Our inspection and repair crews work on large industrial sites that already have their own hydrogen filling points. They lose hours driving small tools and samples between stations. We need a hydrogen-electric hybrid cargo quadcopter that carries a parcel between level pads, is loaded by one person standing beside it, and is refilled in place instead of waiting on a charger. It travels to the site in a van and flies outdoors in dry weather.

The maker is a small aircraft workshop. It has printers, mills, a lathe, saws, a router, a laser and a press brake, and suppliers for castings, mouldings, composites, welding, circuit boards and finishing.

| Need | Target or limit |
|---|---|
| Payload | 5 kg, parcel up to 320 × 230 × 150 mm |
| Mass without cargo | 15 kg at most |
| Main supply | hydrogen fuel cell, 2,400 W, 48 V nominal |
| Filling point | gaseous hydrogen at 20 MPa |
| Hover with full payload | 25 minutes from one fill |
| Lift each rotor mounting must bear | 105 N |
| Wind while holding position | 8 m/s |
| Space with rotors turning | 2.2 m square |
| Van space, rotors stopped | 1.4 m square, 0.7 m high |
| Motor arming and stop control | at least 150 mm outside the rotor circles |
| Volume | 20 a year |
| Works cost | €30,000 each; moulds and fixtures €10,000 in all |

# The design

**Power against weight**

I start with the weights, because 2.4 kW has to hold everything up. The fuel cell is 3.25 kg, the cylinder with its regulator 3.15, a buffer 1.0, four motors 1.88, eight blades 0.70 and four arm tubes 0.51. That is 10.5 kg before any frame, skin, cargo box or electronics. My estimate for the whole is 17.4 kg without cables, so the 15 kg limit is already in trouble. I size the lift for 22.4 kg with cargo, about 55 N per rotor.

Large slow propellers are the cheapest way to save power. With a 914 mm (36 inch) disc the ideal hover power is 55^1.5 / √(2 × 1.2 × 0.656) = 325 W per rotor. After blade, motor and controller losses, four rotors take about 2.18 kW. A 33 inch propeller needs about 2.35 kW, and the 50 W it leaves is less than the 23 W for the electronics and 32 to lift the 0.2 kg of copper in the arm leads. A 37 inch one has a radius of 470 mm, and the front corner of the fuselage is √(437² + 174²) = 470 mm from the rotor axis. So it is 36 inch, with 13 mm to spare at that corner.

Hover leaves little for climb and gusts. That shortage is one of power for seconds, so the buffer is a lithium-ion capacitor of 14 cells. Together the two sources give 4.8 kW.

The motors drive the hubs directly. At 100 rpm/V a motor makes 0.095 N m/A, so 40 A gives 3.8 N m, enough for an estimated 96 N at 2,730 rpm. A front rotor needs about 2.3 N m in loaded hover against 2.4 rated. A gearbox would let the motor shrink but adds wear and another part that can stop a rotor. Two 6901 bearings, 23 mm apart, take thrust either way.

**Stacking the fuselage**

The cargo goes at the bottom, the fuel cell above it and the cylinder on top. The rear panel of the box folds down level with a floor 18 mm above the ground, so a parcel slides straight in. The aircraft stands on the box. Legs would lift the cargo away from the user, and 100 mm of them would make the aircraft 711 mm high, over the van limit. The price is a stance of only 274 mm between feet, which needs the level pads.

The cell fills the middle level and has to slide out behind. The front arms therefore lie on the lower deck ahead of it, with their tubes 248 mm above the ground, and the rear arms are held above it at 393 mm. With all motors upright the rear discs would turn at 460 mm, 21 mm below the buttons on the tail. I hang the rear motors instead. The discs then lie at 315 and 326 mm, and the buttons stand 155 mm above them.

With its blades spread, the aircraft doesn't fit the van's 1.4 m square at any rotor angle. Folding arms would put hinges where bending is greatest. Folding blades need only a pivot that the hub can hold. With each pair folded toward the middle of the aircraft, it measures about 1,350 × 1,225 mm, and the arms stay clamped.

At 2,800 rpm, where the motor controllers are set to stop, a blade pulls about 1.6 kN. The 6 mm shoulder of its pivot screw is held on both sides, and its bending stress is about 800 N × 4.5 mm / 21 mm³ = 171 MPa. That is under a sixth of the 1,080 MPa at which a class 12.9 screw yields.

**Bringing 105 N into thin sheet**

The rear tube is the worse arm: its outer clamp is 645 mm from the motor. The moment is 68 N m, which gives about 54 MPa in a 40 × 1.2 mm woven carbon tube at its locking hole, before the hole's local peak. A 25 mm tube with the same wall would bend over four times as far, so I keep 40.

Two clamps 66 mm apart hold each tube. The outer rear one pulls up with 105 × 711 / 66 = 1,131 N. That is too concentrated for a 1 mm deck, so each pair of arms meets in a milled 7075 cross member 14 mm thick. At the front, 46 N m crosses the middle in two spars of 6 × 14 mm. If they share it, the stress is 117 MPa, and about 134 where an inner bolt hole leaves 4.5 mm of one.

Decks and bulkhead are 1 mm 7075-T6 sheet, the side walls 0.8 mm. Carbon plate 2 mm thick would weigh 3.1 kg/m² against 2.8 for the deck sheet and costs more. This alloy cracks in tight bends, so every plate stays flat, is routed to outline, and is joined by short tapped bars and brackets. The cargo box is phenolic laminate bonded to stock aluminium angles.

The tooling limit settles the skin. Moulds for a nose, a hood, a tail and handed side panels would use up €10,000 long before the last one, and 20 sets a year never repay them. I print them in PA12 nylon, with bosses, air slots and ducts built in. The canopy is printed in three sections and bonded over laps. Motor pods, hubs and clamps are milled from 6061. At 80 pods a year a casting die doesn't pay either, and the pod's lid has to be metal because it is the motor controller's heat sink.

**Gas, air and wires**

Loaded hover for 25 minutes takes 0.93 kWh with the electronics, or 56 g of hydrogen at half efficiency. At 20 MPa that fills 3.9 L. I choose a 4.7 L cylinder, which holds about 68 g. It lies on sponge in two cradles under band clamps and is filled in place through the tail panel. Its relief pipe leads up through the roof, and slots in the roof under the top pod, with four more in the pod's rear face, let stray gas out at the highest point.

The cell gives off about as much heat as electricity. With a 25 K rise, 2.4 kW needs 80 L/s of air. It enters through scoops and flank slots and leaves through 144 rear slots of 23 × 8 mm, 26,000 mm² in all, at about 3 m/s. The slots are narrow to keep fingers off the fans about 42 mm behind.

The arm leads run inside the tubes through foam bungs. Each motor controller has its own 40 A fuse on the power board, behind a 125 A main fuse and a contactor. The arming button opens the contactor without shutting down the flight controller.

**Building and opening it**

The box is bonded first. The fuselage is built on the lower deck, the cell slides in from behind, and the whole is set on the box's four dowels. Tubes, covers and motor pods follow, then cylinder, rear cowl and canopy. The propellers go on last, after rotation and stop have been tried.

Four screws free the canopy, whose leads are long enough to stay plugged while it is lifted 280 mm. Sixteen side screws free the cargo box.

**Against the brief**

- Payload: met for size. There is 262 mm between the rear uprights, 173 mm under the stowed strap and about 370 mm of length centred on it. Lifting 5 kg is to be tested. With 23 W for the electronics and 30 to lift the copper in the arm leads, hover leaves only 2,400 − 2,180 − 23 − 30 = 167 W, before the weight of the other cables is counted. A front motor needs 2.3 N m in hover against 2.4 rated and peaks at 96 N, so its heating and the control in gusts are to be tested with the lift. The other cables must be weighed first, and if the motor runs too hot it has to give way to a larger one.
- Mass: missed, about 17.4 kg plus cables against 15. Reaching 15 would take over a third out of frame, skin, box and electronics, and I know no cheap way. Could you accept the excess?
- Supply: met, 2,400 W at 44 to 50.4 V. Climb and gusts depend on the capacitor, which recharges slowly under full load.
- Filling: met; the cylinder is rated 29.4 MPa.
- Hover time: estimated 68 g × 33.3 Wh/g × 0.5 / 2.23 kW = 30 minutes; to be tested.
- 105 N per mounting: the front cross member's 134 MPa, and the rear one's 45,000 N mm / (3 × 131 mm³) = 115 MPa if its three ribs share the load, compare with about 500 at which 7075-T6 yields. Fatigue at the bolt holes is still to be worked out. The tube's 54 MPa may triple at the edge of its hole, and the supplier's laminate strength has to be set against that. I estimate that a side wall buckles at 1.5 times this load. The narrow strip over its rear arm window, 0.8 mm thick, may by itself bow elastically near peak thrust in full yaw. A second strip of the same sheet, bonded inside and clear of the rear cover, doubles the thickness and makes it about eight times as stiff. To be tested.
- Wind: to be tested, for the same lack of spare power.
- Rotor space: met, 2,075 × 2,033 mm.
- Van: met, about 1,350 × 1,225 mm with blades folded, and 611 mm high.
- Arming control: met, 179 mm outside the circles at the middle of the button and 172 at its rim. The rear discs leave only 230 mm to reach through, so each aircraft comes with a radio handset that starts and stops the rotors and opens the contactor. Nobody reaches for the button until they stand still. What stops the rotors if the handset's link fails isn't settled yet, and must be before release.
- Volume: suited to 20 a year, with no dedicated moulds.
- Cost: not costed, neither the €30,000 each nor the €10,000 for moulds and fixtures; supplier prices and shop hours have to be added up for both. Printed skin, flat plates, sawn bars and stock angles serve it.

The model below has no lighter frame, skin or box, and I won't release it without your agreement to the excess mass.

design.py (build123d, millimetres) builds the pieces and their assembly, and ends with product, the parts list, where each made piece names the folder of its shop programs. Its other words: bodies: what moves as one, the first standing still; joins: how the copies of a body hold; joints: a tree, each at 0 in the pose drawn; after: joints that move first; holds_by: the pair that keeps a setting, or hand, or load; stops: copies that meet at the end of a range; cables: drawn only; order: each copy with the way it comes from, and how far; show: about six seconds of the product at work; carries: the load of its use; yearly: how many are made in a year; spec: the ratings, loads, sizes and flows of such a product; drives: what moves each axis; tools: tool points with their payload; balances: it walks, flies, swims or balances. Part 1 of 3:

FILE: design.py
"""A hydrogen fuel cell cargo quadcopter. The nose points to -y, and +x is the aircraft's left."""

import functools
import math

from build123d import *


# Rotors and arms
FRONT_X, FRONT_Y, REAR_X, REAR_Y = 580.63, 551.28, 572, 567.59  # the motors' axes, each in line with its root clamps
FRONT_SWEEP, REAR_SWEEP = 24, 50
BLADE_ANGLES = (63, 122, 37, 133)  # front left, front right, rear right, rear left
TUBE_D, TUBE_WALL = 40, 1.2
SOCKET_D, LEAD_IN = TUBE_D + 0.1, 0.5
FRONT_REACH, REAR_REACH = 458, 645  # from the motor's axis to the outer root clamp
CLAMP_SPAN = 66
BUMPER_AT, BUMPER_DROP, BUMPER_WALL, LAMP_D = 228, 40, 2, 12

# Fuselage
HALF, FRONT, REAR = 144, -377, 241
FOOT_D, FOOT_H, BOX_TOP, PANEL = 12, 4, 207, 0.8
DECK, WALL, BAR, POST_T = 1, 0.8, 8, 6
LOWER, UPPER = 209, 354  # undersides of the decks
LOWER_TOP, UPPER_TOP, INNER = LOWER + DECK, UPPER + DECK, HALF - WALL
LIP_X, LIP_Y, DECK_END = 90, -395, 196
WALL_KNEE, WALL_TOP = (198, 345), 440
ARM_WINDOW, STRIP_LAP = (0, 104, UPPER - 3, 426, 4), 14  # the rear arm's window in each side wall
POST_X, HANGER_X = INNER - BAR / 2, HALF - PANEL - BAR / 2
POST_YS, WALL_POST_Y, POST_ZS = (-200, -82, 186), 66, (240, 326)  # the fourth post stiffens the wall between its air slots
CANOPY_YS, CANOPY_SEAT, CANOPY_POST_Z = (-227, 146), 484, 425
CANOPY_BOSS_TOPS = (490, 499)
HANGER_YS, HANGER_ZS, HANGER_L = tuple(-216 + 146 * k for k in range(4)), (191, 169), 46
BRACKET_Y, BRACKET_ZS = FRONT + DECK + BAR / 2, (316, 338)
BULKHEAD_SCREWS = ((114, 294), (136, 294), (114, 273))
NOTCH_Y, NOTCH_Z = -321, 279
SERVICE_AT, SERVICE_HOLE = (-317, 342), (16, 10)
TAP_DEPTH, M3_HOLE, M4_HOLE, PILOT_HOLE = 11, 3.4, 4.5, 2.3  # the depth is that of the drill

# Inside of the container
ANGLE, ANGLE_WALL, RIB_YS = 12, 1, (-230, -90, 20, 72, 160)  # the ribs stand closest under the cargo strap
BOX_X, LEDGE_Z = HALF - PANEL, FOOT_H + ANGLE_WALL
BLOCK_X, BLOCK_INSET = BOX_X - ANGLE_WALL - BAR / 2, PANEL + ANGLE_WALL + POST_T / 2
BLOCK_L, BLOCK_DOWEL_L, DOWEL_SLOT = 10, 10, (5, M3_HOLE)
FLOOR_Z = LEDGE_Z + ANGLE
FLOOR_TOP = FLOOR_Z + PANEL
CARGO_Y, BELT_W, BELT_T, BELT_TOP, BELT_EYE_X = 52, 20, 1, 195, 137  # cargo this far aft evens out the load on front and rear rotors
HINGE_PIN, HINGE_R, HINGE_SET, LEAF_T, LEAF_W, KNUCKLE, KNUCKLES = 1.5, 1.5, 1.6, 0.6, 10, 20, 13
HINGE_Y, HINGE_Z = REAR + HINGE_SET, FLOOR_TOP - PANEL - HINGE_SET  # the open hatch lies level with the floor
LATCH_AT, LATCH_D, LATCH_L, SPINDLE_D, CAM, WING = (115, 183), 16, 5, 8, (23, 10, 2), (14, 3, 10)

# Arm roots
MEMBER_T, MEMBER_RIB, MEMBER_SPAR, MEMBER_BOSS, MEMBER_EAR, EAR_LENGTH, CORNER_R = 14, 4, 6, 4.5, 8, 14, 3.2
CLAMP_W, CLAMP_RISE, CLAMP_R, CLAMP_CROWN, CLAMP_BOLT, CLAMP_HALF, CLAMP_EAR, CLAMP_FOOT, SLIT, SPOT_FACE = 12, 24, 23, 25, 25.5, 31, 8, 12, 2, 8
FRONT_Z, REAR_Z = LOWER_TOP + MEMBER_T + CLAMP_RISE, UPPER_TOP + MEMBER_T + CLAMP_RISE
FRONT_EAR_Y, REAR_EAR_YS, NOSE_EAR_X = -305, (-16, 114), 45
COVER_LUG = (160, 83)
DOWEL_Y, DOWEL_D, DOWEL_L, DOWEL_DEPTH, DOWEL_BOSS, TIGHT, EASY, LOCK_HOLE = 16, 3, 8, 5, 3, -0.02, 0.03, 4.2

# Motor pod
POD_D, POD_WALL, POD_TOP, POD_H, POD_ROOF = 102, 2.2, -0.5, 23, 2.5
POD_BOTTOM = POD_TOP - POD_H
COLLAR_FROM, COLLAR_TO, COLLAR_R, COLLAR_HALF, COLLAR_BLEND = 58, 100, 22.5, 23.5, 5.2
EAR_XS, EAR_Y, EAR_R, POD_EAR, CAP_EAR = (69, 89), 26.5, 4.5, 9, 6
LEAD_WINDOW, LEAD_Z, BUSH_D, BUSH_L, BUSH_HOLE = (20, 12), -10.5, 39, 6, (13, 10)  # the window passes an XT60 plug
PAIR_Z, SIGNAL_Z, SIGNAL_Y, PHASE_X, PHASE_Z, PHASE_PITCH = LEAD_Z - 2, LEAD_Z + 3.2, 2.5, -38, -16, 5
PIN_X, PIN_D, PIN_L = sum(EAR_XS) / 2, 4, 6  # the pin that sets the rotor's axis upright
LENS_D, LENSES = 5, [(-35, 14 * k) for k in (-1, 0, 1)]
LID_D, LID_T, LID_BOLTS, FIN_H, FIN_RING, FIN_W, FIN_L, FIN_PITCH = 99, 1.5, 44, 2.5, 27, 2.5, 24, 12
DRIVER, DRIVER_SCREW_X, SOCKET_OUT = (52, 36, 14), 20, 4
ROOF_WINDOW_R, ROOF_WINDOW_D = 34, 22

# Motor, hub and blade
MOTOR_D, MOTOR_H, MOTOR_BOLTS, SHAFT_D, SPIGOT_D = 100, 59, 20, 12, 10
TEETH, POLES, STATOR_D, STATOR_Z, STATOR_H, TOWER_D, BEARING_ZS = 36, 42, 91, 14, 14, 32, (5, 28)
RING_Z, RING_H = 9, 24
PIVOT, PIVOT_HOLE, HUB_END_R, HUB_MID_R, HUB_BOLTS, BOSS_HALF = 39, 6, 12, 17, 11.5, 25
HUB_BASE, HUB_PLATE, HUB_RECESS, LUG_T, LUG_R, WASHER = 3.5, 4.5, 2.5, 8, 12, 1
HUB_GAP = LUG_T + 2 * WASHER
HUB_STEP, PIVOT_SEAT, PIVOT_L, PIVOT_BUSH = 1.5, (10.5, 1.5), 16, 8  # the shoulder ends 0.5 inside the hub, so that the nut sets the friction
HUB_Z = POD_TOP + MOTOR_H
BLADE_Z = HUB_Z + HUB_BASE + HUB_GAP / 2
PROP_D, SHANK_END = 914, 84  # 36 inch, the largest whose tips pass the fuselage by 10
BLADE_ROWS = (  # radius, leading edge y and z, trailing edge y and z, thickness
    (67, 10, 1, -11, -1, 5), (76, 10, 1, -25, -6, 6), (94, 11, 2, -39, -14, 7), (124, 14, 2, -54, -22, 8), (185, 17, 2, -47, -15, 7),
    (262, 19, 1, -39, -10, 5), (353, 19, 0, -34, -8, 4), (434, 15, -1, -29, -7, 3), (PROP_D / 2 - 0.5, 1, -2, -26, -5, 2))

# Power plant and avionics
CELL, CELL_Y, DAMPER_D, DAMPER_H, DAMPER_X, DAMPER_YS = (230, 430, 130), -30, 15, 8, 103, (POST_YS[0], 172)
CELL_Z = LOWER_TOP + DAMPER_H
CELL_FRONT, CELL_REAR = CELL_Y - CELL[1] / 2, CELL_Y + CELL[1] / 2
GAS_INLET, DATA_SOCKET, POWER_OUTLET, START_SOCKET = (-100, 160), (100, 160), (-70, -228), (-66, 172)
BUFFER_PORT, BUFFER_SOCKET, MAIN_PLUG = (-30, 322), (60, -290), (28, 14)
PORT_H = 3  # the ports pass under the upper deck, so that the module slides out behind
CAPACITOR, CAPACITOR_Y, CAPACITOR_FEET, CELLS = (200, 44, 100), -275, (108, 12), 14
TANK_D, TANK_L, TANK_WALL, TANK_DOME, NECK_D, NECK_L, TANK_FRONT, TANK_Z = 139, 457, 6, 50, 30, 20, -245, 447
CRADLE_W, CRADLE_HALF, CRADLE_FOOT, CRADLE_STOP, STRAP_X, STRAP_T, BUCKLE = 24, 87, 58, 24, 80, 1.5, (56, 20, 7)
SADDLE_PLAY, PAD_T, PAD_ARC, DOME_PLAY = 2, 3, 150, 2.5  # a wound cylinder varies by 1 across and 2 along, and swells when it is filled
RELIEF, VENT_D, VENT_THREAD, VENT_TOP = (0, -35, 16), 8, 8, 557
TANK_END = TANK_FRONT + TANK_L
VENT_Y = TANK_END + RELIEF[2]
CRADLE_YS = (TANK_FRONT + TANK_DOME + CRADLE_W / 2, TANK_FRONT + TANK_L - NECK_L - TANK_DOME - CRADLE_W / 2)
WING_Z, WING_T, WING_ROOT, WING_BOSS = 424, 5, 22, 4.5
BOARD, BOARD_R, BOARD_Y, BOARD_HOLES, SPACER_H = (170, 90, 2), 3, -305, (80, 40), 10
BOARD_Z = UPPER_TOP + SPACER_H
PLUGS = {  # middle of each socket on the board, and the height of its mouth
    "fuel cell": (-38, 32, 18), "contactor": (38, 32, 18), "arm 0": (68, 2, 16), "arm 1": (-68, 2, 16), "arm 2": (-64, 36, 16), "arm 3": (64, 36, 16),
    "computer": (-44, -39, 7), "lights": (-22, -39, 7), "coil": (0, -39, 7), "button": (24, -39, 7), "controller": (50, -39, 7)}
MAIN_PITCH, ARM_PITCH, XH_PITCH = 14, 7.2, 2.5  # QS8, XT60 and JST XH
CONTACTOR, CONTACTOR_Y = (36, 54, 26), -259
UNIT_X, CONTROLLER_Y, RADIO_Y = 110, -85, -195
CONTROLLER, COMPUTER, RADIO, MOUNT_D, MOUNT_H = (44, 80, 22), (44, 80, 26), (36, 50, 16), 8, 8
DIPOLE = (70, 10, 1)
UNIT_LUG, LUG_X, LUG_OUT, DECK_NUT_HOLE = (9, 10, 2), 9, 4.5, 4.2
MOUNT_AT = (17.5, CONTROLLER[1] / 2 + LUG_OUT)
SOCKETS = {  # on each unit's case: place, the way it looks, and its cable's diameter
    "Flight controller": {"throttle 0": ((8, -33, 22), "+z", 2), "throttle 1": ((17, -33, 22), "+z", 2), "throttle 2": ((-10, 40, 10), "+y", 2), "throttle 3": ((-4, 33, 22), "+z", 2),
                          "supply": ((12, -24, 22), "+z", 3), "radio": ((-22, -27, 9), "-x", 3), "receiver": ((0, -40, 6), "-y", 3),
                          "receiver supply": ((10, -40, 6), "-y", 3), "computer": ((-22, 0, 9), "-x", 3), "fuel cell": ((2, 19, 22), "+z", 3), "lidar": ((17, -10, 22), "+z", 3),
                          "beacon": ((-2, 2, 22), "+z", 2)},
    "Computer": {"supply": ((-14, -35.5, 26), "+z", 3), "camera": ((-5, -35.5, 26), "+z", 3), "link": ((22, 0, 17), "+x", 3)},
    "Radio": {"link": ((10, 25, 8), "+y", 3), "antenna 0": ((-4, -25, 9), "-y", 2), "antenna 1": ((-12, -25, 9), "-y", 2)},
    "Satellite receiver": {"receiver": ((0, 25, 10), "+y", 3), "receiver supply": ((10, 25, 10), "+y", 3), "antenna 0": ((3, -10, 16), "+z", 2), "antenna 1": ((-5, -10, 16), "+z", 2)},
    "Hydrogen sensor": {"link": ((0, 0, 8), "+z", 2)},
    "Contactor": {"in": ((-2, 8, 26), "+z", 6), "out": ((-2, -8, 26), "+z", 6), "control": ((11, -20, 26), "+z", 3)}}
WAYS = {"+x": (1, 0, 0), "-x": (-1, 0, 0), "+y": (0, 1, 0), "-y": (0, -1, 0), "+z": (0, 0, 1)}

# Skin
SKIN, CANOPY_WALL, UNDERTAIL_WALL, LAP, BOND = 1.2, 1.6, 1.4, 8, 0.1
ANTENNA_AT, ANTENNA_D, ANTENNA_H, ANTENNA_BOSS, ANTENNA_STUD = (146, -280, 489), 26, 55, 4, 14  # 6.8 of the stud is left for the SMA plug
PLINTH = ((170, -305), (168, -250), (134, -247), (107, -289), (112, -310), (150, -316))
BEACON_Y, BEACON_SEAT, BEACON_D = -116, 588, 3
WINDOW_DOWN, WINDOW, SENSOR_DEPTH, SENSOR_BOSS, SENSOR_X, SENSOR_SCREW, SENSOR_PLATE = 22, (66, 40, 30), 24, (35, -23), 14, 7, 2
PANEL_SCREWS, PANEL_BOSS_ENDS, PANEL_SEAT = ((-117, 458), (-259, 439)), (181, 204), 152
PANEL_FOOT, PANEL_FOOT_END = (POST_YS[1], POST_ZS[0]), 167
FIN_WALL, FIN_CORNERS = 2.2, "lip5 lip6 knee tip mid2 mid3 heel rear3 root3"  # the wall thickens toward these
FLANK_X, FLANK_YS, FLANK_ZS, FLANK_SCREWS = 160, (-62, 130), (212, 346), ((-48, 234), (112, 234), (5, 310))
SLOT_YS, SLOT_Z, SLOT = (-24, 35, 94), 299, (29, 46)
LIGHT_AT, LIGHT, LIGHT_HOLE = (32, 250), (168, 8, 4), 7
FRONT_COVER_ZS, REAR_COVER_ZS, COVER_SEAT, COVER_FLOOR = (197, 280), (349, 434), 202, 1.5
FRONT_COVER_PLAN = ((94, -407), (162, -407), (177, -399), (198, -352), (187, -329), (140, -315), (94, -315))
FRONT_COVER_FACE = ((94, 240), (116, FRONT_COVER_ZS[0]), (192, FRONT_COVER_ZS[0]), (204, 215), (204, 268), (186, FRONT_COVER_ZS[1]), (138, FRONT_COVER_ZS[1]))
FRONT_COVER_SEAM, SEAM = ((162, 208), (148, 206), (112, 220), (101, 240), (134, 268)), (1.2, 0.4)
REAR_COVER_PLAN = ((130, -9), (168, -6), (203, 20), (217, 98), (179, 143), (130, 143))
REAR_COVER_FACE = ((130, REAR_COVER_ZS[0]), (200, REAR_COVER_ZS[0]), (220, 360), (220, 428), (190, REAR_COVER_ZS[1]), (130, REAR_COVER_ZS[1]))
COWL_HALF, COWL_TIP, COWL_CHIN, COWL_TOP, COWL_SCREWS = 112, (338, 231), 303, 372, ((226, 226), (188, 384))
DUCT, GASKET_T, GASKET_W, GASKET_GAP = (196, 112), 5, 8, 3.5
LOUVRE, LOUVRE_BAR, LOUVRE_COLUMNS, LOUVRE_ROWS, MOUTH_ROWS = (23, 8), 3, 8, 15, 3  # slots that keep fingers from the fans
TAIL_Y, TAIL_T, TAIL_HALF, TAIL_TOP, TAIL_KNEE, FILL_HOLE = 286, 2, 70, 495, (255, 430), 34  # the control panel, on the middle plane between the rear discs
ARMING_AT, POWER_AT, SNIFFER_AT, SNIFFER, BUTTON_D, BUTTON_L = (0, 481), (-42, 481), (42, 462), (20, 16, 8), 12, 18

# Corners of the left half of the canopy; the names that end in 0 lie on the middle plane
ROOF_Z, ROOF_BREAK, ROOF_END = 561, 2, (97, 575)
CANOPY = {
    "tip0": (0, -439, 338), "tip": (23, -439, 338), "beak": (54, -426, 367), "crease": (57, -409, 410), "rib": (41, -398, 437),
    "bridge0": (0, -405, 434), "bridge": (20, -401, 437), "screen": (46, -333, 513), "lintel": (21, -312, 536), "lintel0": (0, -312, 536),
    "sill0": (0, -385, 439), "sill": (15, -385, 439), "well": (37, -326, 505), "head": (17, -309, 524), "head0": (0, -309, 524),
    "ridge0": (0, -283, 548), "ridge": (18, -283, 548), "brow": (68, -294, 527), "nook": (99, -312, 484), "ledge": (145, -342, 480),
    "temple": (188, -326, 478), "jowl": (188, -334, 400), "cheek": (149, -394, 386), "jaw": (100, -402, 330), "chin": (78, -400, 267), "chin0": (0, -400, 267),
    "throat0": (0, -379, 267), "throat": (78, -379, 267), "gill": (100, -379, 330), "neck": (147, -379, 378), "nape": (147, -334, 396),
    "prow0": (0, -153, ROOF_Z), "prow": (22, -153, ROOF_Z), "waist": (31, -62, ROOF_Z), "hip": (62, -45, ROOF_Z), "beam": (78, -13, ROOF_Z),
    "roof0": (0, ROOF_BREAK, ROOF_Z), "roof": (78, ROOF_BREAK, ROOF_Z), "crown": (91, ROOF_BREAK, 555),
    "step1": (77, -237, 531), "step2": (100, -137, 528), "step3": (122, -101, 520), "step4": (144, -71, 519),
    "foot1": (100, -238, 489), "foot2": (124, -143, 491), "foot3": (150, -73, 497), "foot4": (130, ROOF_BREAK, 508), "foot5": (112, 94, 503), "foot6": (81, 285, 500), "foot0": (0, 285, 500),
    "edge1": (180, -194, 490), "edge2": (159, -73, 493), "edge3": (154, ROOF_BREAK, 486), "edge4": (172, 150, 489), "edge5": (187, 188, 497), "edge6": (155, 274, 497),
    "hem1": (188, -320, 466), "hem2": (180, -194, 468), "hem3": (159, -80, 468), "hem4": (158, -64, 436), "hem5": (154, ROOF_BREAK, 436),
    "hem6": (172, 150, 436), "hem7": (187, 188, 443), "hem8": (155, 278, 429), "hem9": (81, 286, 429), "hem0": (0, 286, 429),
    "eave0": (0, *ROOF_END), "eave": (70, *ROOF_END), "hump": (86, 92, 563), "back0": (0, 170, 574), "back": (42, 170, 572), "loin": (76, 185, 552),
    "tail0": (0, 294, 535), "tail": (59, 291, 532), "shelf": (160, 160, 498),
}
# Facets, anticlockwise from outside
NOSE = ("tip0 tip bridge bridge0", "tip beak rib bridge", "beak crease rib", "bridge rib screen", "rib brow screen", "screen brow ridge lintel", "lintel0 lintel ridge ridge0",
        "crease nook brow rib", "crease ledge nook", "beak cheek ledge crease", "cheek jowl temple ledge", "nook ledge temple",
        "beak jaw cheek", "beak tip chin jaw", "tip0 chin0 chin tip", "chin0 throat0 throat chin", "chin throat gill jaw", "jaw gill neck cheek", "cheek neck nape jowl",
        "bridge0 bridge sill sill0", "bridge screen well sill", "screen lintel head well", "lintel lintel0 head0 head", "sill0 sill well head head0")
HOOD = ("ridge0 ridge prow prow0", "ridge brow step1 prow", "prow step1 step2 waist", "waist step2 step3 hip", "hip step3 step4 beam", "beam step4 crown roof",
        "waist roof0 prow0 prow", "waist hip beam roof roof0", "brow nook foot1 step1", "step1 foot1 foot2 step2", "foot2 foot3 step3 step2", "step3 foot3 step4",
        "foot1 nook temple edge1", "foot2 foot1 edge1 edge2 foot3", "step4 foot4 crown", "foot4 step4 foot3", "foot3 edge2 edge3 foot4",
        "temple hem1 hem2 edge1", "edge1 hem2 hem3 edge2", "edge2 hem3 hem4 hem5 edge3")
TAIL = ("roof0 roof eave eave0", "roof crown hump eave", "crown foot4 foot5 hump", "eave0 eave back back0", "eave hump loin back", "back loin tail", "back0 back tail tail0",
        "hump foot5 loin", "loin foot5 foot6 tail", "tail0 tail foot6 foot0", "foot4 edge3 edge4 shelf foot5", "shelf edge4 edge5", "shelf edge5 edge6 foot6 foot5",
        "edge3 hem5 hem6 edge4", "edge4 hem6 hem7 edge5", "edge5 hem7 hem8 edge6", "edge6 hem8 hem9 foot6", "foot6 hem9 hem0 foot0")
TOP_POD = {
    "nose0": (0, -143, 588), "nose": (17, -143, 587), "waist": (26, -61, 592), "hip": (54, -37, 587), "beam": (69, -9, 587), "corner": (63, 87, 607), "peak": (46, 100, 611),
    "notch0": (0, 93, 602), "notch": (38, 92, 604), "spine0": (0, -61, 596), "base0": (0, -151, 558), "base1": (20, -151, 558), "base2": (29, -60, 558), "base3": (60, -43, 558),
    "base4": (75, -11, 558), "base5": (68, 94, 570), "back0": (0, 94, 570)}
TOP_POD_FACETS = ("nose0 nose waist spine0", "spine0 waist notch notch0", "waist hip notch", "hip beam corner notch", "notch corner peak", "base0 base1 nose nose0",
                  "base1 base2 waist nose", "base2 base3 hip waist", "base3 base4 beam hip", "base4 base5 corner beam", "base5 back0 notch0 notch", "base5 notch peak corner")
SIDE_PANEL = {
    "lip1": (162, -73, 496), "lip2": (183, -194, 508), "lip3": (191, -330, 482), "lip4": (191, -339, 400), "lip5": (206, -264, 353), "lip6": (204, -223, 197),
    "top1": (171, -73, 492), "top2": (194, -194, 503), "top3": (209, -326, 478), "elbow": (209, -334, 402), "knee": (218, -260, 357), "tip": (210, -220, 196),
    "mid1": (201, -171, 408), "mid2": (203, -173, 345), "mid3": (197, -162, 196), "heel": (184, -119, 196),
    "rear1": (171, -70, 425), "rear2": (170, -74, 343), "rear3": (168, -84, 231), "root1": (147, -66, 425), "root2": (147, -68, 343), "root3": (147, -76, 231)}
SIDE_PANEL_FACETS = ("lip2 top2 top1 lip1", "lip3 top3 top2 lip2", "lip4 elbow top3 lip3", "lip5 knee elbow lip4", "lip6 tip knee lip5",
                     "top2 top3 elbow mid1", "top2 mid1 rear1 top1", "mid1 elbow knee mid2", "mid1 mid2 rear2 rear1", "mid2 knee tip mid3", "mid2 mid3 heel rear3 rear2",
                     "rear1 rear2 root2 root1", "rear2 rear3 root3 root2")
UNDERTAIL = {"root0": (0, 200, 396), "root": (147, 200, 396), "wing": (181, 192, 435), "tip": (181, 202, 438), "corner": (154, 276, 426), "end": (81, 284, 426), "end0": (0, 284, 426)}
UNDERTAIL_FACETS = ("root0 end0 end root", "root end corner", "root corner tip wing")

UP = (Align.CENTER, Align.CENTER, Align.MIN)
DOWN = (Align.CENTER, Align.CENTER, Align.MAX)
SIDES = (1, -1)

# Each arm's frame stands on the motor's axis at the height of the tube: x runs along the tube to the fuselage, z toward the propeller
ARMS = (Pos(FRONT_X, -FRONT_Y, FRONT_Z) * Rot(0, 0, 180 - FRONT_SWEEP), Pos(-FRONT_X, -FRONT_Y, FRONT_Z) * Rot(0, 0, FRONT_SWEEP),
        Pos(-REAR_X, REAR_Y, REAR_Z) * Rot(0, 0, -REAR_SWEEP) * Rot(180, 0, 0), Pos(REAR_X, REAR_Y, REAR_Z) * Rot(0, 0, 180 + REAR_SWEEP) * Rot(180, 0, 0))
ROOTS = (*ARMS[:2], *(arm * Rot(180, 0, 0) for arm in ARMS[2:]))  # the same, all upright
REACHES = (FRONT_REACH, FRONT_REACH, REAR_REACH, REAR_REACH)
CLAMPS = [root * Pos(reach + step, 0, 0) * Rot(0, 0, turn) for root, reach, turn in zip(ROOTS, REACHES, (180, 0, 180, 0)) for step in (0, CLAMP_SPAN)]
CHIN = Plane(Vector(CANOPY["tip0"]) + (Vector(CANOPY["chin0"]) - Vector(CANOPY["tip0"])).normalized() * WINDOW_DOWN, x_dir=(1, 0, 0),
             z_dir=(Vector(CANOPY["chin0"]) - Vector(CANOPY["tip0"])).cross(Vector(1, 0, 0)))  # the sensor window; z looks out
REAR_ROOF = Pos(0, ROOF_BREAK, ROOF_Z) * Rot(math.degrees(math.atan2(ROOF_END[1] - ROOF_Z, ROOF_END[0] - ROOF_BREAK)), 0, 0)
TOP_POD_SEATS = (Pos(0, -125, ROOF_Z), REAR_ROOF * Pos(48, 55, 0), REAR_ROOF * Pos(-48, 55, 0))


def spot(place, x=0.0, y=0.0, z=0.0):
    """A point of that frame."""
    return tuple((place * Pos(x, y, z)).position)


def way(place, x=0.0, y=0.0, z=1.0):
    """A direction of that frame."""
    return tuple(round(a - b, 6) for a, b in zip(spot(place, x, y, z), spot(place)))


def both(points):
    """The points, and their mirror images in x."""
    return [(side * x, *rest) for side in SIDES for x, *rest in points]


def four(x, y, middle=0.0):
    return both([(x, middle - y), (x, middle + y)])


def circle_of(radius):
    """Four bolts on a circle, on its diagonals."""
    return four(radius / math.sqrt(2), radius / math.sqrt(2))


def clamp_bolts(arm, across=CLAMP_BOLT):
    """In plan: the outer clamp's outboard and inboard bolt (or dowel), then the inner clamp's."""
    return [spot(clamp, 0, side * across)[:2] for clamp in CLAMPS[2 * arm:2 * arm + 2] for side in SIDES]


# Faceted shells

def triangles(corners, facets, whole=True):
    """The facets as triangles; whole adds the right half."""
    half = [(corners[f[0]], corners[a], corners[b]) for f in map(str.split, facets) for a, b in zip(f[1:], f[2:])]
    return half + [tuple((-x, y, z) for x, y, z in t[::-1]) for t in half] if whole else half


def inward(mesh):
    """For each corner, the step that sinks the facets round it by one millimetre."""
    meeting = {}
    for t in mesh:
        for k in range(3):
            a, b = Vector(t[k - 2]) - Vector(t[k]), Vector(t[k - 1]) - Vector(t[k])
            meeting.setdefault(t[k], []).append((a.cross(b).normalized(), math.radians(a.get_angle(b))))
    steps = {}
    for corner, normals in meeting.items():
        mean = sum((n * w for n, w in normals), Vector())
        u, v, w = (sum((n * (n.dot(e) * angle) for n, angle in normals), e * 0.05) for e in (Vector(1, 0, 0), Vector(0, 1, 0), Vector(0, 0, 1)))
        step = Vector(mean.dot(v.cross(w)), mean.dot(w.cross(u)), mean.dot(u.cross(v))) / u.dot(v.cross(w))
        steps[corner] = -step / max(min(step.dot(n) for n, _ in normals), 0.7)
    return steps


def skin(mesh, steps=None, outer=0.0, inner=SKIN):
    """The wall that lies between two depths under the facets."""
    steps = steps or inward(mesh)
    at = lambda corner, depth: Vector(corner) + steps[corner] * depth
    edges = [(t[k - 1], t[k]) for t in mesh for k in range(3)]
    faces = [[at(c, outer) for c in t] for t in mesh] + [[at(c, inner) for c in t[::-1]] for t in mesh]
    for a, b in (sorted(e) for e in edges if e[::-1] not in edges):
        faces += [[at(a, outer), at(b, outer), at(b, inner)], [at(a, outer), at(b, inner), at(a, inner)]]
    return Solid(Shell([Face(Wire.make_polygon(f)) for f in faces])).fix()


@functools.cache
def canopy_steps():
    return inward(triangles(CANOPY, NOSE + HOOD + TAIL))


def canopy_wall(facets, outer=0.0, inner=CANOPY_WALL):
    return skin(triangles(CANOPY, facets), canopy_steps(), outer, inner)


def lap(own, other, seam):
    """A bonding strip under a seam, which the next section of the canopy lies on."""
    line = [CANOPY[name][:2] for name in seam.split()]
    line = [(-x, y) for x, y in line[::-1]] + line
    with BuildPart() as strip:
        add(canopy_wall(own + other, CANOPY_WALL + BOND, 2 * CANOPY_WALL + BOND))
        add(canopy_wall(own, CANOPY_WALL / 2, 1.5 * CANOPY_WALL))
        with BuildSketch(Plane.XY.offset(CANOPY_SEAT - LAP)):
            Polygon(*((x, y - LAP) for x, y in line), *((x, y + LAP) for x, y in line[::-1]), align=None)
        extrude(amount=120, mode=Mode.INTERSECT)
    return strip.part


def canopy_bosses(k):
    """Two bosses that stand on the canopy posts."""
    with BuildPart() as bosses:
        with Locations(*both([(POST_X, CANOPY_YS[k], CANOPY_SEAT)])):
            Cylinder(6, CANOPY_BOSS_TOPS[k] - CANOPY_SEAT, align=UP)
    return bosses.part


def make_nose():
    width, top, height = WINDOW
    with BuildPart() as nose:
        add(canopy_wall(NOSE))
        with BuildSketch(CHIN.offset(1)):
            Polygon((width / 2, -3), (top / 2, height / 2), (-top / 2, height / 2), (-width / 2, -3), (-top / 2 - 4, -height / 2), (top / 2 + 4, -height / 2), align=None)
        extrude(amount=-5, mode=Mode.SUBTRACT)
        with BuildSketch(CHIN.offset(-CANOPY_WALL / 2)):  # bosses for the sensor plate
            with Locations(*both([SENSOR_BOSS])):
                Circle(4)
        extrude(amount=CANOPY_WALL / 2 - SENSOR_DEPTH)
        with BuildSketch(CHIN.offset(-SENSOR_DEPTH)):
            with Locations(*both([SENSOR_BOSS])):
                Circle(PILOT_HOLE / 2)
        extrude(amount=10, mode=Mode.SUBTRACT)
    return nose.part


def plinth(inset):
    """The flat under each antenna, less a wall; it stands on the hood's shoulder."""
    foot, nook, temple = (Vector(CANOPY[name]) for name in ("foot1", "nook", "temple"))
    with BuildPart() as block:
        with BuildSketch(Plane.XY.offset(ANTENNA_AT[2] - inset)):
            Polygon(*PLINTH, align=None)
            if inset:
                offset(amount=-inset, kind=Kind.INTERSECTION)
        extrude(amount=-12)
        if not inset:
            split(bisect_by=Plane(foot, z_dir=(nook - foot).cross(temple - foot)).offset(-CANOPY_WALL / 2))
        mirror(about=Plane.YZ)
    return block.part


def make_hood():
    with BuildPart() as hood:
        add(canopy_wall(HOOD))
        add(plinth(0))
        add(plinth(CANOPY_WALL), mode=Mode.SUBTRACT)
        add(lap(HOOD, NOSE, "ridge brow nook"))
        add(lap(HOOD, TAIL, "foot4"))
        add(canopy_bosses(0))
        with Locations(*both([(POST_X, CANOPY_YS[0], CANOPY_BOSS_TOPS[0])])):
            Cylinder(4, 5, align=UP, mode=Mode.SUBTRACT)
        with Locations(*both([ANTENNA_AT])):
            Cylinder(ANTENNA_D / 2 + 1, ANTENNA_BOSS, align=DOWN)
            Cylinder(3.3, 3 * ANTENNA_BOSS, mode=Mode.SUBTRACT)
        with Locations(*both([(POST_X, CANOPY_YS[0], CANOPY_SEAT)])):
            Cylinder(M3_HOLE / 2, 30, mode=Mode.SUBTRACT)
        with Locations(TOP_POD_SEATS[0] * Pos(0, 0, -CANOPY_WALL / 2)):
            Cylinder(5, 3 - CANOPY_WALL / 2, align=DOWN)
            Cylinder(M3_HOLE / 2, 10, mode=Mode.SUBTRACT)
        with Locations((0, BEACON_Y, ROOF_Z)):  # way for the beacon's lead
            Cylinder(LIGHT_HOLE / 2, 10, mode=Mode.SUBTRACT)
    return hood.part


def make_tail_canopy():
    with BuildPart() as tail:
        add(canopy_wall(TAIL))
        add(canopy_bosses(1))
        with Locations(*both([(POST_X, CANOPY_YS[1], CANOPY_BOSS_TOPS[1])])):
            Cylinder(4, 5, align=UP, mode=Mode.SUBTRACT)
        with Locations(*(seat * Pos(0, 0, -CANOPY_WALL / 2) for seat in TOP_POD_SEATS[1:])):
            Cylinder(5, 3 - CANOPY_WALL / 2, align=DOWN)
        with Locations(*both([(POST_X, CANOPY_YS[1], CANOPY_SEAT)]), *TOP_POD_SEATS[1:]):
            Cylinder(M3_HOLE / 2, 40, mode=Mode.SUBTRACT)
        with BuildSketch(Plane(REAR_ROOF * Pos(0, 54, 0))):  # stray hydrogen rises through these into the top pod
            with GridLocations(24, 1, 3, 1):
                SlotOverall(66, 14, rotation=90)
        extrude(amount=5, both=True, mode=Mode.SUBTRACT)
        with Locations((0, TAIL_Y, TAIL_TOP + 1)):  # it lifts off past the control panel and the vent pipe
            Box(2 * TAIL_HALF + 2, 20, 80, align=DOWN, mode=Mode.SUBTRACT)
        with Locations((0, VENT_Y, VENT_TOP)):
            Cylinder(VENT_D / 2 + 3, 20, mode=Mode.SUBTRACT)
    return tail.part


def make_top_pod():
    with BuildPart() as pod:
        add(skin(triangles(TOP_POD, TOP_POD_FACETS)))
        for seat, height in zip(TOP_POD_SEATS, (27.5, 30, 30)):
            with Locations(seat * Pos(0, 0, -1)):
                Cylinder(4, height + 1, align=UP)
                Cylinder(PILOT_HOLE / 2, 11, align=UP, mode=Mode.SUBTRACT)
        with Locations((0, BEACON_Y, BEACON_SEAT)):
            Cylinder(BEACON_D, 2, align=UP)
            Cylinder(BEACON_D / 2 + 0.1, 10, align=UP, mode=Mode.SUBTRACT)
        with BuildSketch(Plane.YZ):  # it sits on the two planes of the roof
            Polygon((-160, 540), (110, 540), spot(REAR_ROOF, 0, 110)[1:], (ROOF_BREAK, ROOF_Z), (-160, ROOF_Z), align=None)
        extrude(amount=90, both=True, mode=Mode.SUBTRACT)
        with BuildSketch(Plane.XZ.offset(-80)):  # vents at the highest point
            with Locations((0, 590)), GridLocations(34, 10, 2, 2):
                SlotOverall(28, 6)
        extrude(amount=-20, mode=Mode.SUBTRACT)
    return pod.part


def panel_steps():
    fin = [SIDE_PANEL[name] for name in FIN_CORNERS.split()]
    return {corner: step * (FIN_WALL / SKIN if corner in fin else 1) for corner, step in inward(triangles(SIDE_PANEL, SIDE_PANEL_FACETS, whole=False)).items()}


def inside_fin(side):
    """The middle of the fin's inner face; x runs down to the tip, z looks at the wall."""
    corners = [Vector(SIDE_PANEL[name]) + panel_steps()[SIDE_PANEL[name]] * SKIN for name in ("mid2", "knee", "tip")]
    back, knee, tip = (Vector(side * p.X, p.Y, p.Z) for p in corners)
    middle = (back + knee + tip) / 3
    return Plane(middle, x_dir=tip - middle, z_dir=(tip - back).cross(knee - back) * side).location


def side_panel():
    """Shoulder plate and fin; the air scoop opens forward between fin and wall."""
    mesh = triangles(SIDE_PANEL, SIDE_PANEL_FACETS, whole=False)
    rear2, rear3, root3 = (Vector(SIDE_PANEL[name]) for name in ("rear2", "rear3", "root3"))
    with BuildPart() as panel:
        with BuildSketch(Plane.YZ.offset(HALF)):
            with Locations(PANEL_FOOT):
                Circle(5)
        extrude(amount=PANEL_FOOT_END - HALF)
        split(bisect_by=Plane(rear3, z_dir=(rear2 - rear3).cross(root3 - rear3)).offset(SKIN / 2))
        with BuildSketch(Plane.YZ.offset(HALF)):
            with Locations(PANEL_FOOT):
                Circle(4.5)
        extrude(amount=PANEL_SEAT - HALF)
        add(skin(mesh, panel_steps()))
        for (y, z), x in zip(PANEL_SCREWS, PANEL_BOSS_ENDS):
            with BuildSketch(Plane.YZ.offset(HALF)):
                with Locations((y, z)):
                    Circle(5)
            extrude(amount=x - HALF)
        add(skin(triangles(SIDE_PANEL, SIDE_PANEL_FACETS[5:7], whole=False), inward(mesh), -8, 0), mode=Mode.SUBTRACT)
        for diameter, start in ((M3_HOLE, HALF), (6.6, PANEL_SEAT)):
            with BuildSketch(Plane.YZ.offset(start)):
                with Locations(*PANEL_SCREWS, PANEL_FOOT):
                    Circle(diameter / 2)
            extrude(amount=70, mode=Mode.SUBTRACT)
    return panel.part


def flank_panel():
    """Three air slots over a light strip."""
    middle, size = (sum(FLANK_YS) / 2, sum(FLANK_ZS) / 2), (FLANK_YS[1] - FLANK_YS[0], FLANK_ZS[1] - FLANK_ZS[0])
    with BuildPart() as panel:
        for inset, mode in ((0, Mode.ADD), (SKIN, Mode.SUBTRACT)):
            with BuildSketch(Plane.YZ.offset(HALF)):
                with Locations(middle):
                    Rectangle(size[0] - 2.2 * inset, size[1] - 2.8 * inset)
            with BuildSketch(Plane.YZ.offset(FLANK_X - inset)):
                with Locations(middle):
                    Rectangle(size[0] - 8 - 2 * inset, size[1] - 26 - inset)
            loft(mode=mode)
        with BuildSketch(Plane.YZ.offset(HALF)):
            with Locations(*((y, SLOT_Z) for y in SLOT_YS)):
                Rectangle(SLOT[0] + 2 * SKIN, SLOT[1] + 2 * SKIN)
            with Locations(*FLANK_SCREWS):
                Circle(4)
        extrude(amount=FLANK_X - HALF - SKIN / 2)
        with BuildSketch(Plane.YZ.offset(FLANK_X - 3)):  # bed of the light strip
            with Locations(LIGHT_AT):
                Rectangle(LIGHT[0] + 4, LIGHT[1] + 4)
        extrude(amount=4)
        with BuildSketch(Plane.YZ.offset(FLANK_X - 1)):
            with Locations(LIGHT_AT):
                Rectangle(LIGHT[0] + 0.6, LIGHT[1] + 0.6)
        extrude(amount=3, mode=Mode.SUBTRACT)
        with BuildSketch(Plane.YZ.offset(HALF)):
            with Locations(*((y, SLOT_Z) for y in SLOT_YS)):
                Rectangle(*SLOT)
            with Locations(LIGHT_AT):
                Circle(LIGHT_HOLE / 2)
        extrude(amount=20, mode=Mode.SUBTRACT)
        with BuildSketch(Plane.YZ.offset(HALF)):
            with Locations(*FLANK_SCREWS):
                Circle(PILOT_HOLE / 2)
        extrude(amount=11, mode=Mode.SUBTRACT)
    return panel.part


def faceted_block(plan, face, inset):
    """What a plan and a front view have in common, less a wall."""
    with BuildPart() as block:
        for plane, corners, mode in ((Plane.XY, plan, Mode.ADD), (Plane.XZ, face, Mode.INTERSECT)):
            with BuildSketch(plane):
                Polygon(*corners, align=None)
                if inset:
                    offset(amount=-inset, kind=Kind.INTERSECTION)
            extrude(amount=500, both=True, mode=mode)
    return block.part


def front_cover():
    crown = spot(CLAMPS[0], z=CLAMP_CROWN)
    with BuildPart() as cover:
        add(faceted_block(FRONT_COVER_PLAN, FRONT_COVER_FACE, 0))
        add(faceted_block(FRONT_COVER_PLAN, FRONT_COVER_FACE, SKIN), mode=Mode.SUBTRACT)
        for grow, start, stop, mode in ((SKIN, 0, FRONT_COVER_ZS[1] - crown[2] - SKIN / 2, Mode.ADD), (0, COVER_FLOOR, 10, Mode.SUBTRACT)):  # the notch round the locking screw
            with BuildSketch(Plane.XY.offset(crown[2] + start)):
                SlotCenterPoint((crown[0] - 8, crown[1] - 8), crown[:2], 14 + 2 * grow)
            extrude(amount=stop - start, mode=mode)
        with Locations(crown):
            Cylinder(M4_HOLE / 2, 10, mode=Mode.SUBTRACT)
        for width, start, depth, mode in ((SEAM[0] + 2, SKIN / 2, SKIN / 2 + SEAM[1], Mode.ADD), (SEAM[0], 0, SEAM[1], Mode.SUBTRACT)):  # the seam on its face, with a rib behind it
            with BuildSketch(Plane.XZ.offset(-FRONT_COVER_PLAN[0][1] - start)):
                for a, b in zip(FRONT_COVER_SEAM, FRONT_COVER_SEAM[1:]):
                    SlotCenterPoint(((a[0] + b[0]) / 2, (a[1] + b[1]) / 2), b, width)
            extrude(amount=depth, dir=(0, 1, 0), mode=mode)
        with Locations((HALF + 0.5, FRONT - 0.5, LOWER)):
            Box(100, 100, 200, align=(Align.MAX, Align.MIN, Align.CENTER), mode=Mode.SUBTRACT)
        with Locations(ROOTS[0] * Pos(FRONT_REACH - 25, 0, 0) * Rot(0, 90, 0)):
            Cylinder(TUBE_D / 2 + 0.3, 30, mode=Mode.SUBTRACT)
    return cover.part


def rear_cover():
    screw = (COVER_LUG[1], UPPER_TOP + MEMBER_T / 2)
    with BuildPart() as cover:
        add(faceted_block(REAR_COVER_PLAN, REAR_COVER_FACE, 0))
        add(faceted_block(REAR_COVER_PLAN, REAR_COVER_FACE, SKIN), mode=Mode.SUBTRACT)
        for radius, start, stop in ((4.5, COVER_LUG[0], COVER_SEAT), (7.5, COVER_SEAT - 3, 220)):
            with BuildSketch(Plane.YZ.offset(start)):
                with Locations(screw):
                    Circle(radius)
            extrude(amount=stop - start)
        add(faceted_block(REAR_COVER_PLAN, REAR_COVER_FACE, 0), mode=Mode.INTERSECT)
        for radius, start in ((M4_HOLE / 2, COVER_LUG[0]), (6, COVER_SEAT)):
            with BuildSketch(Plane.YZ.offset(start)):
                with Locations(screw):
                    Circle(radius)
            extrude(amount=70, mode=Mode.SUBTRACT)
        split(bisect_by=Plane.YZ.offset(HALF + 0.3))
        with Locations(ROOTS[3] * Pos(REAR_REACH - 55, 0, 0) * Rot(0, 90, 0)):
            Cylinder(TUBE_D / 2 + 0.3, 60, mode=Mode.SUBTRACT)
    return cover.part


def right(build):
    with BuildPart() as piece:
        mirror(build(), about=Plane.YZ)
    return piece.part


def make_left_side_panel():
    return side_panel()


def make_right_side_panel():
    return right(side_panel)


def make_left_flank_panel():
    return flank_panel()


def make_right_flank_panel():
    return right(flank_panel)


def make_left_front_cover():
    return front_cover()


def make_right_front_cover():
    return right(front_cover)


def make_left_rear_cover():
    return rear_cover()


def make_right_rear_cover():
    return right(rear_cover)


def control_panel():
    """It stands on the undertail between two gussets, with the buttons over the fill port."""
    root, end = (Vector(UNDERTAIL[name][1:]) + (0, UNDERTAIL_WALL / 2) for name in ("root0", "end0"))
    foot = end + (root - end).normalized() * 4
    with BuildPart() as panel:
        with BuildSketch(Plane.YZ):
            Polygon(foot, (TAIL_Y, end.Y), (TAIL_Y, TAIL_TOP), (TAIL_Y - TAIL_T, TAIL_TOP), (TAIL_Y - TAIL_T, end.Y + 3), align=None)
        extrude(amount=TAIL_HALF, both=True)
        for x in (TAIL_HALF - SKIN, -TAIL_HALF):
            with BuildSketch(Plane.YZ.offset(x)):
                Polygon(root, foot, (TAIL_Y, end.Y), (TAIL_Y, TAIL_TOP), (TAIL_Y - 3 * TAIL_T, TAIL_TOP), TAIL_KNEE, align=None)
            extrude(amount=SKIN)
        with BuildSketch(Plane.XZ.offset(-TAIL_Y)):
            add(holes((BUTTON_D + 0.4, [ARMING_AT, POWER_AT]), (FILL_HOLE, [(0, TANK_Z)])))
        extrude(amount=2 * TAIL_T, dir=(0, -1, 0), mode=Mode.SUBTRACT)
    return panel.part


def make_exhaust_cowl():
    """Closes the fuselage behind, leads the fuel cell's air out through its mouth and louvres, and carries the control panel."""
    back = ((REAR + 2, LOWER), (WALL_KNEE[0] + 2, WALL_KNEE[1]), (WALL_KNEE[0] + 2, UNDERTAIL["root"][2] + 1))
    hood = (back[0], (COWL_CHIN, LOWER), COWL_TIP, (back[1][0], COWL_TOP), back[1])
    duct_z, duct_y = CELL_Z + CELL[2] / 2, CELL_REAR + GASKET_GAP
    with BuildPart() as cowl:
        with BuildSketch(Plane.YZ):
            Polygon(*((y - 1.1 * SKIN, z) for y, z in back[::-1]), *back, align=None)
        extrude(amount=HALF, both=True)
        add(skin(triangles(UNDERTAIL, UNDERTAIL_FACETS), inner=UNDERTAIL_WALL))
        add(control_panel())
        with BuildSketch(Plane.YZ):
            Polygon(*hood, align=None)
        extrude(amount=COWL_HALF, both=True)
        with BuildSketch(Plane.YZ):
            Polygon(*hood, align=None)
            offset(amount=-SKIN, kind=Kind.INTERSECTION)
        extrude(amount=COWL_HALF - SKIN, both=True, mode=Mode.SUBTRACT)
        for (a, b), rows in ((hood[1:3], MOUTH_ROWS), (hood[2:4], LOUVRE_ROWS)):  # mouth and louvres
            a, b = Vector(0, *a), Vector(0, *b)
            with BuildSketch(Plane((a + b) / 2, x_dir=(1, 0, 0), z_dir=(b - a).cross(Vector(1, 0, 0)))):
                with GridLocations(LOUVRE[0] + LOUVRE_BAR, LOUVRE[1] + LOUVRE_BAR, LOUVRE_COLUMNS, rows):
                    RectangleRounded(*LOUVRE, 2)
            extrude(amount=3, both=True, mode=Mode.SUBTRACT)
        with BuildSketch(Plane.YZ):  # duct from the fans
            low, high = duct_z - DUCT[1] / 2 - SKIN, duct_z + DUCT[1] / 2 + SKIN
            slope = (back[0][0] - back[1][0]) / (back[1][1] - back[0][1])
            Polygon((duct_y, low), *((back[0][0] - slope * (z - LOWER), z) for z in (low, high)), (duct_y, high), align=None)
        extrude(amount=DUCT[0] / 2 + SKIN, both=True)
        with Locations((0, duct_y, duct_z)):
            Box(DUCT[0] + 2 * GASKET_W, 2, DUCT[1] + 2 * GASKET_W, align=(Align.CENTER, Align.MIN, Align.CENTER))
        with BuildSketch(Plane.YZ):  # its bore ends just behind the back plate
            low, high = low + SKIN, high - SKIN
            Polygon((duct_y, low), *((back[0][0] - slope * (z - LOWER) + 2 * SKIN, z) for z in (low, high)), (duct_y, high), align=None)
        extrude(amount=DUCT[0] / 2, both=True, mode=Mode.SUBTRACT)
        for y, z in COWL_SCREWS:
            stop = max(back[0][0] - slope * (z - LOWER), back[1][0])
            with Locations(*both([(INNER - 6, (y - 5 + stop) / 2 - 0.5, z)])):
                Box(12, stop - y + 4, 6)
            with Locations(*both([(INNER - 6, y, z)])):
                Cylinder(4.5, 12, rotation=(0, 90, 0))
                Cylinder(PILOT_HOLE / 2, 12, rotation=(0, 90, 0), mode=Mode.SUBTRACT)
    return cowl.part


def make_arm_bumper():
    """The pod of the navigation lamp under each front arm; its origin lies on the tube's axis."""
    with BuildPart() as bumper:
        for inset, mode in ((0, Mode.ADD), (BUMPER_WALL, Mode.SUBTRACT)):
            for z, long, wide in ((-8, 31, 18), (-24, 26, 17), (inset - BUMPER_DROP + 3, 19, 13), (inset - BUMPER_DROP, 14, 9)):
                with BuildSketch(Plane.XY.offset(z)):
                    Ellipse(long - inset, wide - inset)
            loft(ruled=True, mode=mode)
        Cylinder(TUBE_D / 2 + 0.02, 80, rotation=(0, 90, 0), mode=Mode.SUBTRACT)
        Cylinder(LAMP_D / 2 + 0.1, BUMPER_DROP, align=DOWN, mode=Mode.SUBTRACT)
    return bumper.part


# Arms and rotor drives

def blended(sketch, radius=CORNER_R):
    """The outline with the cutter's radius in its inside corners."""
    with BuildSketch() as outline:
        add(sketch)
        offset(amount=radius)
        offset(amount=-radius)
    return outline.sketch


def clamp_outline():
    """Seen along the tube, which lies at the origin; the slit is on the side of +x."""
    with BuildSketch() as outline:
        Circle(CLAMP_R)
        Polygon((-CLAMP_HALF, -CLAMP_RISE), (CLAMP_HALF, -CLAMP_RISE), (CLAMP_HALF, CLAMP_EAR), (10, CLAMP_EAR), (10, 15), (5, CLAMP_CROWN), (-5, CLAMP_CROWN),
                (-10, 15), (-10, CLAMP_FOOT - CLAMP_RISE), (-CLAMP_HALF, CLAMP_FOOT - CLAMP_RISE), align=None)
    return blended(outline.sketch)


def make_root_clamp():
    """Two of these hold each tube; the tube runs along x."""
    with BuildPart() as clamp:
        with BuildSketch(Plane.YZ):
            add(clamp_outline())
            Circle(SOCKET_D / 2, mode=Mode.SUBTRACT)
        extrude(amount=CLAMP_W / 2, both=True)
        chamfer([e for e in clamp.edges().filter_by(GeomType.CIRCLE) if abs(e.radius - SOCKET_D / 2) < 0.01], LEAD_IN)
        with Locations((0, CLAMP_BOLT, 0)):
            Box(CLAMP_W, 16, SLIT, mode=Mode.SUBTRACT)
            Cylinder(M4_HOLE / 2, CLAMP_EAR, align=UP, mode=Mode.SUBTRACT)
        with Locations((0, CLAMP_BOLT, CLAMP_EAR)):
            Cylinder(SPOT_FACE / 2, CLAMP_EAR, align=UP, mode=Mode.SUBTRACT)
        with Locations((0, CLAMP_BOLT, 0), (0, -CLAMP_BOLT, 0)):
            Cylinder(2, CLAMP_RISE, align=DOWN, mode=Mode.SUBTRACT)
        Cylinder(2, CLAMP_CROWN, align=UP, mode=Mode.SUBTRACT)
        with Locations(*((0, side * DOWEL_Y, -CLAMP_RISE) for side in SIDES)):
            Cylinder((DOWEL_D + EASY) / 2, DOWEL_DEPTH, align=UP, mode=Mode.SUBTRACT)
    return clamp.part


def arm_tube(reach, *openings):
    """Roll-wrapped carbon tube from the pod's shoulder to the inner clamp. The notch in its end stops on a screw there, which puts its hole under the locking screw."""
    with BuildPart() as tube:
        with BuildSketch(Plane.YZ.offset(COLLAR_FROM)):
            Circle(TUBE_D / 2)
            Circle(TUBE_D / 2 - TUBE_WALL, mode=Mode.SUBTRACT)
        extrude(amount=reach + CLAMP_SPAN + CLAMP_W / 2 - COLLAR_FROM)
        with BuildSketch():
            SlotCenterPoint((reach + CLAMP_SPAN + CLAMP_W, 0), (reach + CLAMP_SPAN, 0), LOCK_HOLE)
        extrude(amount=TUBE_D, dir=(0, 0, 1), mode=Mode.SUBTRACT)
        for x, diameter, wall in ((reach, LOCK_HOLE, UP), *openings):
            with Locations((x, 0, 0)):
                Cylinder(diameter / 2, TUBE_D, align=wall, mode=Mode.SUBTRACT)
    return tube.part


def make_front_tube():
    return arm_tube(FRONT_REACH, (PIN_X, PIN_D + EASY, DOWN), (BUMPER_AT, LIGHT_HOLE, DOWN))


def make_rear_tube():
    return arm_tube(REAR_REACH, (PIN_X, PIN_D + EASY, UP))

def make_lead_bush():
    """A foam bung in each end of a tube: it keeps water out and the leads off the carbon, and stretches over their plugs."""
    with BuildPart() as bush:
        with BuildSketch():
            Circle(BUSH_D / 2)
            with Locations((0, LEAD_Z)):
                Rectangle(*BUSH_HOLE, mode=Mode.SUBTRACT)
        extrude(amount=BUSH_L)
    return bush.part


EARS = [(x, side * EAR_Y) for x in EAR_XS for side in SIDES]
ROOF_WINDOWS = ((ROOF_WINDOW_R, 0), (0, ROOF_WINDOW_R), (-ROOF_WINDOW_R, 0), (0, -ROOF_WINDOW_R))


def collar_plan(with_pod):
    with BuildSketch() as plan:
        start = 0 if with_pod else COLLAR_FROM
        with Locations((start, 0)):
            Rectangle(COLLAR_TO - start, 2 * COLLAR_HALF, align=(Align.MIN, Align.CENTER))
        with Locations(*EARS):
            Circle(EAR_R)
        if with_pod:
            Circle(POD_D / 2)
    return blended(plan.sketch, COLLAR_BLEND)


def collar_section(ear):
    """Half a collar with its ears, seen along the tube; it opens toward +y."""
    with BuildSketch() as section:
        Circle(COLLAR_R)
        Rectangle(2 * (EAR_Y + EAR_R + 1), 2 * (ear - POD_TOP))
        add(blended(section.sketch_local, COLLAR_BLEND))
        Circle(SOCKET_D / 2, mode=Mode.SUBTRACT)
        with Locations((0, POD_TOP)):
            Rectangle(80, 40, align=(Align.CENTER, Align.MIN), mode=Mode.SUBTRACT)
    return section.sketch


def pod_room():
    """The room for the motor controller, round the lid's four bosses."""
    with BuildSketch() as wall:
        Circle(POD_D)
        Circle(POD_D / 2 - POD_WALL, mode=Mode.SUBTRACT)
        with PolarLocations(LID_BOLTS + 2, 4, 45):
            SlotCenterToCenter(4, 7)
    with BuildSketch() as room:
        Circle(POD_D / 2)
        add(wall.sketch, mode=Mode.SUBTRACT)
        offset(amount=-5.5)
        offset(amount=5.5)
    return room.sketch


def make_motor_pod():
    with BuildPart() as pod:
        with BuildSketch(Plane.XY.offset(POD_BOTTOM)):
            add(collar_plan(True))
        extrude(amount=POD_H)
        with BuildSketch(Plane.YZ.offset(COLLAR_FROM)):
            Rectangle(80, 60)
            add(collar_section(POD_EAR), mode=Mode.SUBTRACT)
        extrude(amount=COLLAR_TO - COLLAR_FROM, mode=Mode.SUBTRACT)
        with BuildSketch(Plane.XY.offset(POD_BOTTOM)):
            add(pod_room())
        extrude(amount=POD_H - POD_ROOF, mode=Mode.SUBTRACT)
        with BuildSketch(Plane.XY.offset(POD_BOTTOM)):
            Circle(LID_D / 2 + 0.1)
        extrude(amount=LID_T, mode=Mode.SUBTRACT)
        with BuildSketch(Plane.XY.offset(POD_BOTTOM + LID_T)):
            with Locations(*circle_of(LID_BOLTS)):
                Circle(1.5)
        extrude(amount=TAP_DEPTH, mode=Mode.SUBTRACT)
        with BuildSketch(Plane.XY.offset(POD_TOP)):  # windows for phase leads and lightness, the motor's pilot and its bolts
            with Locations(*ROOF_WINDOWS, (0, 0)):
                Circle(ROOF_WINDOW_D / 2)
            with Locations(*circle_of(MOTOR_BOLTS)):
                Circle(M4_HOLE / 2)
        extrude(amount=-POD_ROOF, mode=Mode.SUBTRACT)
        chamfer([e for e in pod.edges().filter_by(GeomType.CIRCLE).group_by(Axis.Z)[-1] if abs(e.radius - ROOF_WINDOW_D / 2) < 0.01], LEAD_IN)
        with Locations(*EARS):
            Cylinder(M3_HOLE / 2, 2 * POD_H, mode=Mode.SUBTRACT)
        with BuildSketch(Plane.YZ.offset(COLLAR_FROM)):
            with Locations((0, LEAD_Z)):
                SlotOverall(*LEAD_WINDOW)
        extrude(amount=-14, mode=Mode.SUBTRACT)
        with Locations((PIN_X, 0, 0)):
            Cylinder((PIN_D + TIGHT) / 2, POD_H, align=DOWN, mode=Mode.SUBTRACT)
    return pod.part


def make_collar_cap():
    """The other half of the collar; four screws draw it onto the tube across a gap of 1."""
    with BuildPart() as cap:
        with BuildSketch(Plane.YZ.offset(COLLAR_FROM)):
            add(collar_section(CAP_EAR), rotation=180)
        extrude(amount=COLLAR_TO - COLLAR_FROM)
        extrude(collar_plan(False), amount=2 * COLLAR_R, dir=(0, 0, 1), mode=Mode.INTERSECT)
        with Locations(*EARS):
            Cylinder(1.5, 4 * CAP_EAR, mode=Mode.SUBTRACT)
    return cap.part


def lid_fins():
    with BuildSketch() as fins:
        Circle(FIN_RING)
        Circle(FIN_RING - FIN_W, mode=Mode.SUBTRACT)
        with GridLocations(FIN_PITCH, 1, 3, 1):
            SlotOverall(FIN_L, FIN_W, rotation=90)
    return fins.sketch


def make_pod_lid():
    """It carries the motor controller on its flat side and is its heat sink."""
    with BuildPart() as lid:
        Cylinder(LID_D / 2, LID_T, align=UP)
        with BuildSketch(Plane.XY.offset(LID_T)):
            add(lid_fins())
        extrude(amount=FIN_H)
        with Locations(*circle_of(LID_BOLTS), *both([(DRIVER_SCREW_X, 0)])):
            Cylinder(M3_HOLE / 2, 4 * LID_T, mode=Mode.SUBTRACT)
        with Locations(*LENSES):
            Cylinder(LENS_D / 2, 4 * LID_T, mode=Mode.SUBTRACT)
    return lid.part


def make_motor_controller():
    """Its XT60 and throttle sockets look at the tube, and the phases leave on a long side."""
    with BuildPart() as driver:
        Box(*DRIVER, align=UP)
        chamfer(driver.edges().group_by(Axis.Z)[-1], 1.5)
        with Locations(*both([(DRIVER_SCREW_X, 0)])):
            Cylinder(1.5, 7, align=UP, mode=Mode.SUBTRACT)
        for (y, z), (width, height) in (((0, PAIR_Z), (16, 8)), ((-SIGNAL_Y, SIGNAL_Z), (6, 4))):
            with BuildSketch(Plane.YZ.offset(DRIVER[0] / 2 - 2)):
                with Locations((y, z - POD_BOTTOM - LID_T)):
                    RectangleRounded(width, height, 1)
            extrude(amount=2 + SOCKET_OUT)
    return driver.part


def make_controller_lens():
    """Three status lights of the motor controller look through the lid."""
    with BuildPart() as lens:
        with Locations((-DRIVER[0] / 2, 0, 0)):
            Box(13, DRIVER[1], 1.5, align=(Align.MAX, Align.CENTER, Align.MIN))
        with Locations(*LENSES):
            Cylinder(LENS_D / 2 - 0.1, LID_T + 0.3, align=DOWN)
    return lens.part


def turned(*profile):
    """A round piece from its corners (radius, z)."""
    with BuildPart() as piece:
        with BuildSketch(Plane.XZ):
            Polygon(*profile, align=None)
        revolve(axis=Axis.Z)
    return piece.part


def make_motor_base():
    rim, tower, top = MOTOR_D / 2, TOWER_D / 2, BEARING_ZS[1] + 6
    with BuildPart() as base:
        add(turned((8, -2), (ROOF_WINDOW_D / 2 - 0.05, -2), (ROOF_WINDOW_D / 2 - 0.05, 0), (rim - 1, 0), (rim - 1, 2), (rim, 2), (rim, 4), (rim - 1, 4), (rim - 1, 5), (rim, 5), (rim, RING_Z - 1),
                   (rim - 2, RING_Z - 1), (rim - 2, 2), (25, 2), (25, 9), (tower + 2, 9), (tower + 2, STATOR_Z), (tower, STATOR_Z), (tower, top), (12, top), (12, BEARING_ZS[1]), (10.5, BEARING_ZS[1]),
                   (10.5, BEARING_ZS[0] + 6), (12, BEARING_ZS[0] + 6), (12, 1), (8, 1)))
        with Locations(*circle_of(MOTOR_BOLTS)):
            Cylinder(2, 8, align=UP, mode=Mode.SUBTRACT)
        with Locations((PHASE_X, 0, 0)):  # keyed three-pole socket
            Box(6, 3 * PHASE_PITCH, POD_ROOF, align=DOWN)
    return base.part


def make_motor_stator():
    with BuildPart() as stator:
        with BuildSketch(Plane.XY.offset(STATOR_Z)):
            Circle(33)
            with PolarLocations(STATOR_D / 2 - 7, TEETH):
                Rectangle(13, 2.6)
            with PolarLocations(STATOR_D / 2 - 0.8, TEETH):
                Rectangle(1.4, 6)
            with PolarLocations(24, 6):
                Circle(5.5, mode=Mode.SUBTRACT)
            Circle(TOWER_D / 2, mode=Mode.SUBTRACT)
        extrude(amount=STATOR_H)
    return stator.part


def make_motor_winding():
    """A coil on each tooth, and the ring of leads that joins them."""
    with BuildPart() as coil:
        with BuildSketch(Plane.YZ.offset(33.2)):
            with Locations((0, STATOR_Z + STATOR_H / 2)):
                Rectangle(5.4, STATOR_H + 5)
                Rectangle(2.7, STATOR_H + 0.1, mode=Mode.SUBTRACT)
        extrude(amount=10.6)
    with BuildPart() as winding:
        with PolarLocations(0, TEETH):
            add(coil.part)
        add(turned((35, STATOR_Z - 4), (38, STATOR_Z - 4), (38, STATOR_Z - 2), (35, STATOR_Z - 2)))
    return winding.part


def make_motor_bearing():
    """Sealed ball bearing 6901, 12 x 24 x 6."""
    return turned((6, 0), (7.9, 0), (7.9, 0.5), (10.1, 0.5), (10.1, 0), (12, 0), (12, 6), (10.1, 6), (10.1, 5.5), (7.9, 5.5), (7.9, 6), (6, 6))


def make_magnet_ring():
    with BuildPart() as ring:
        add(turned((MOTOR_D / 2 - 1.5, RING_Z), (MOTOR_D / 2, RING_Z), (MOTOR_D / 2, RING_Z + RING_H), (MOTOR_D / 2 - 1.5, RING_Z + RING_H)))
        with BuildSketch(Plane.XY.offset(STATOR_Z)):
            with PolarLocations(STATOR_D / 2 + 2, POLES):
                Rectangle(3, 5.5)
        extrude(amount=STATOR_H)
    return ring.part
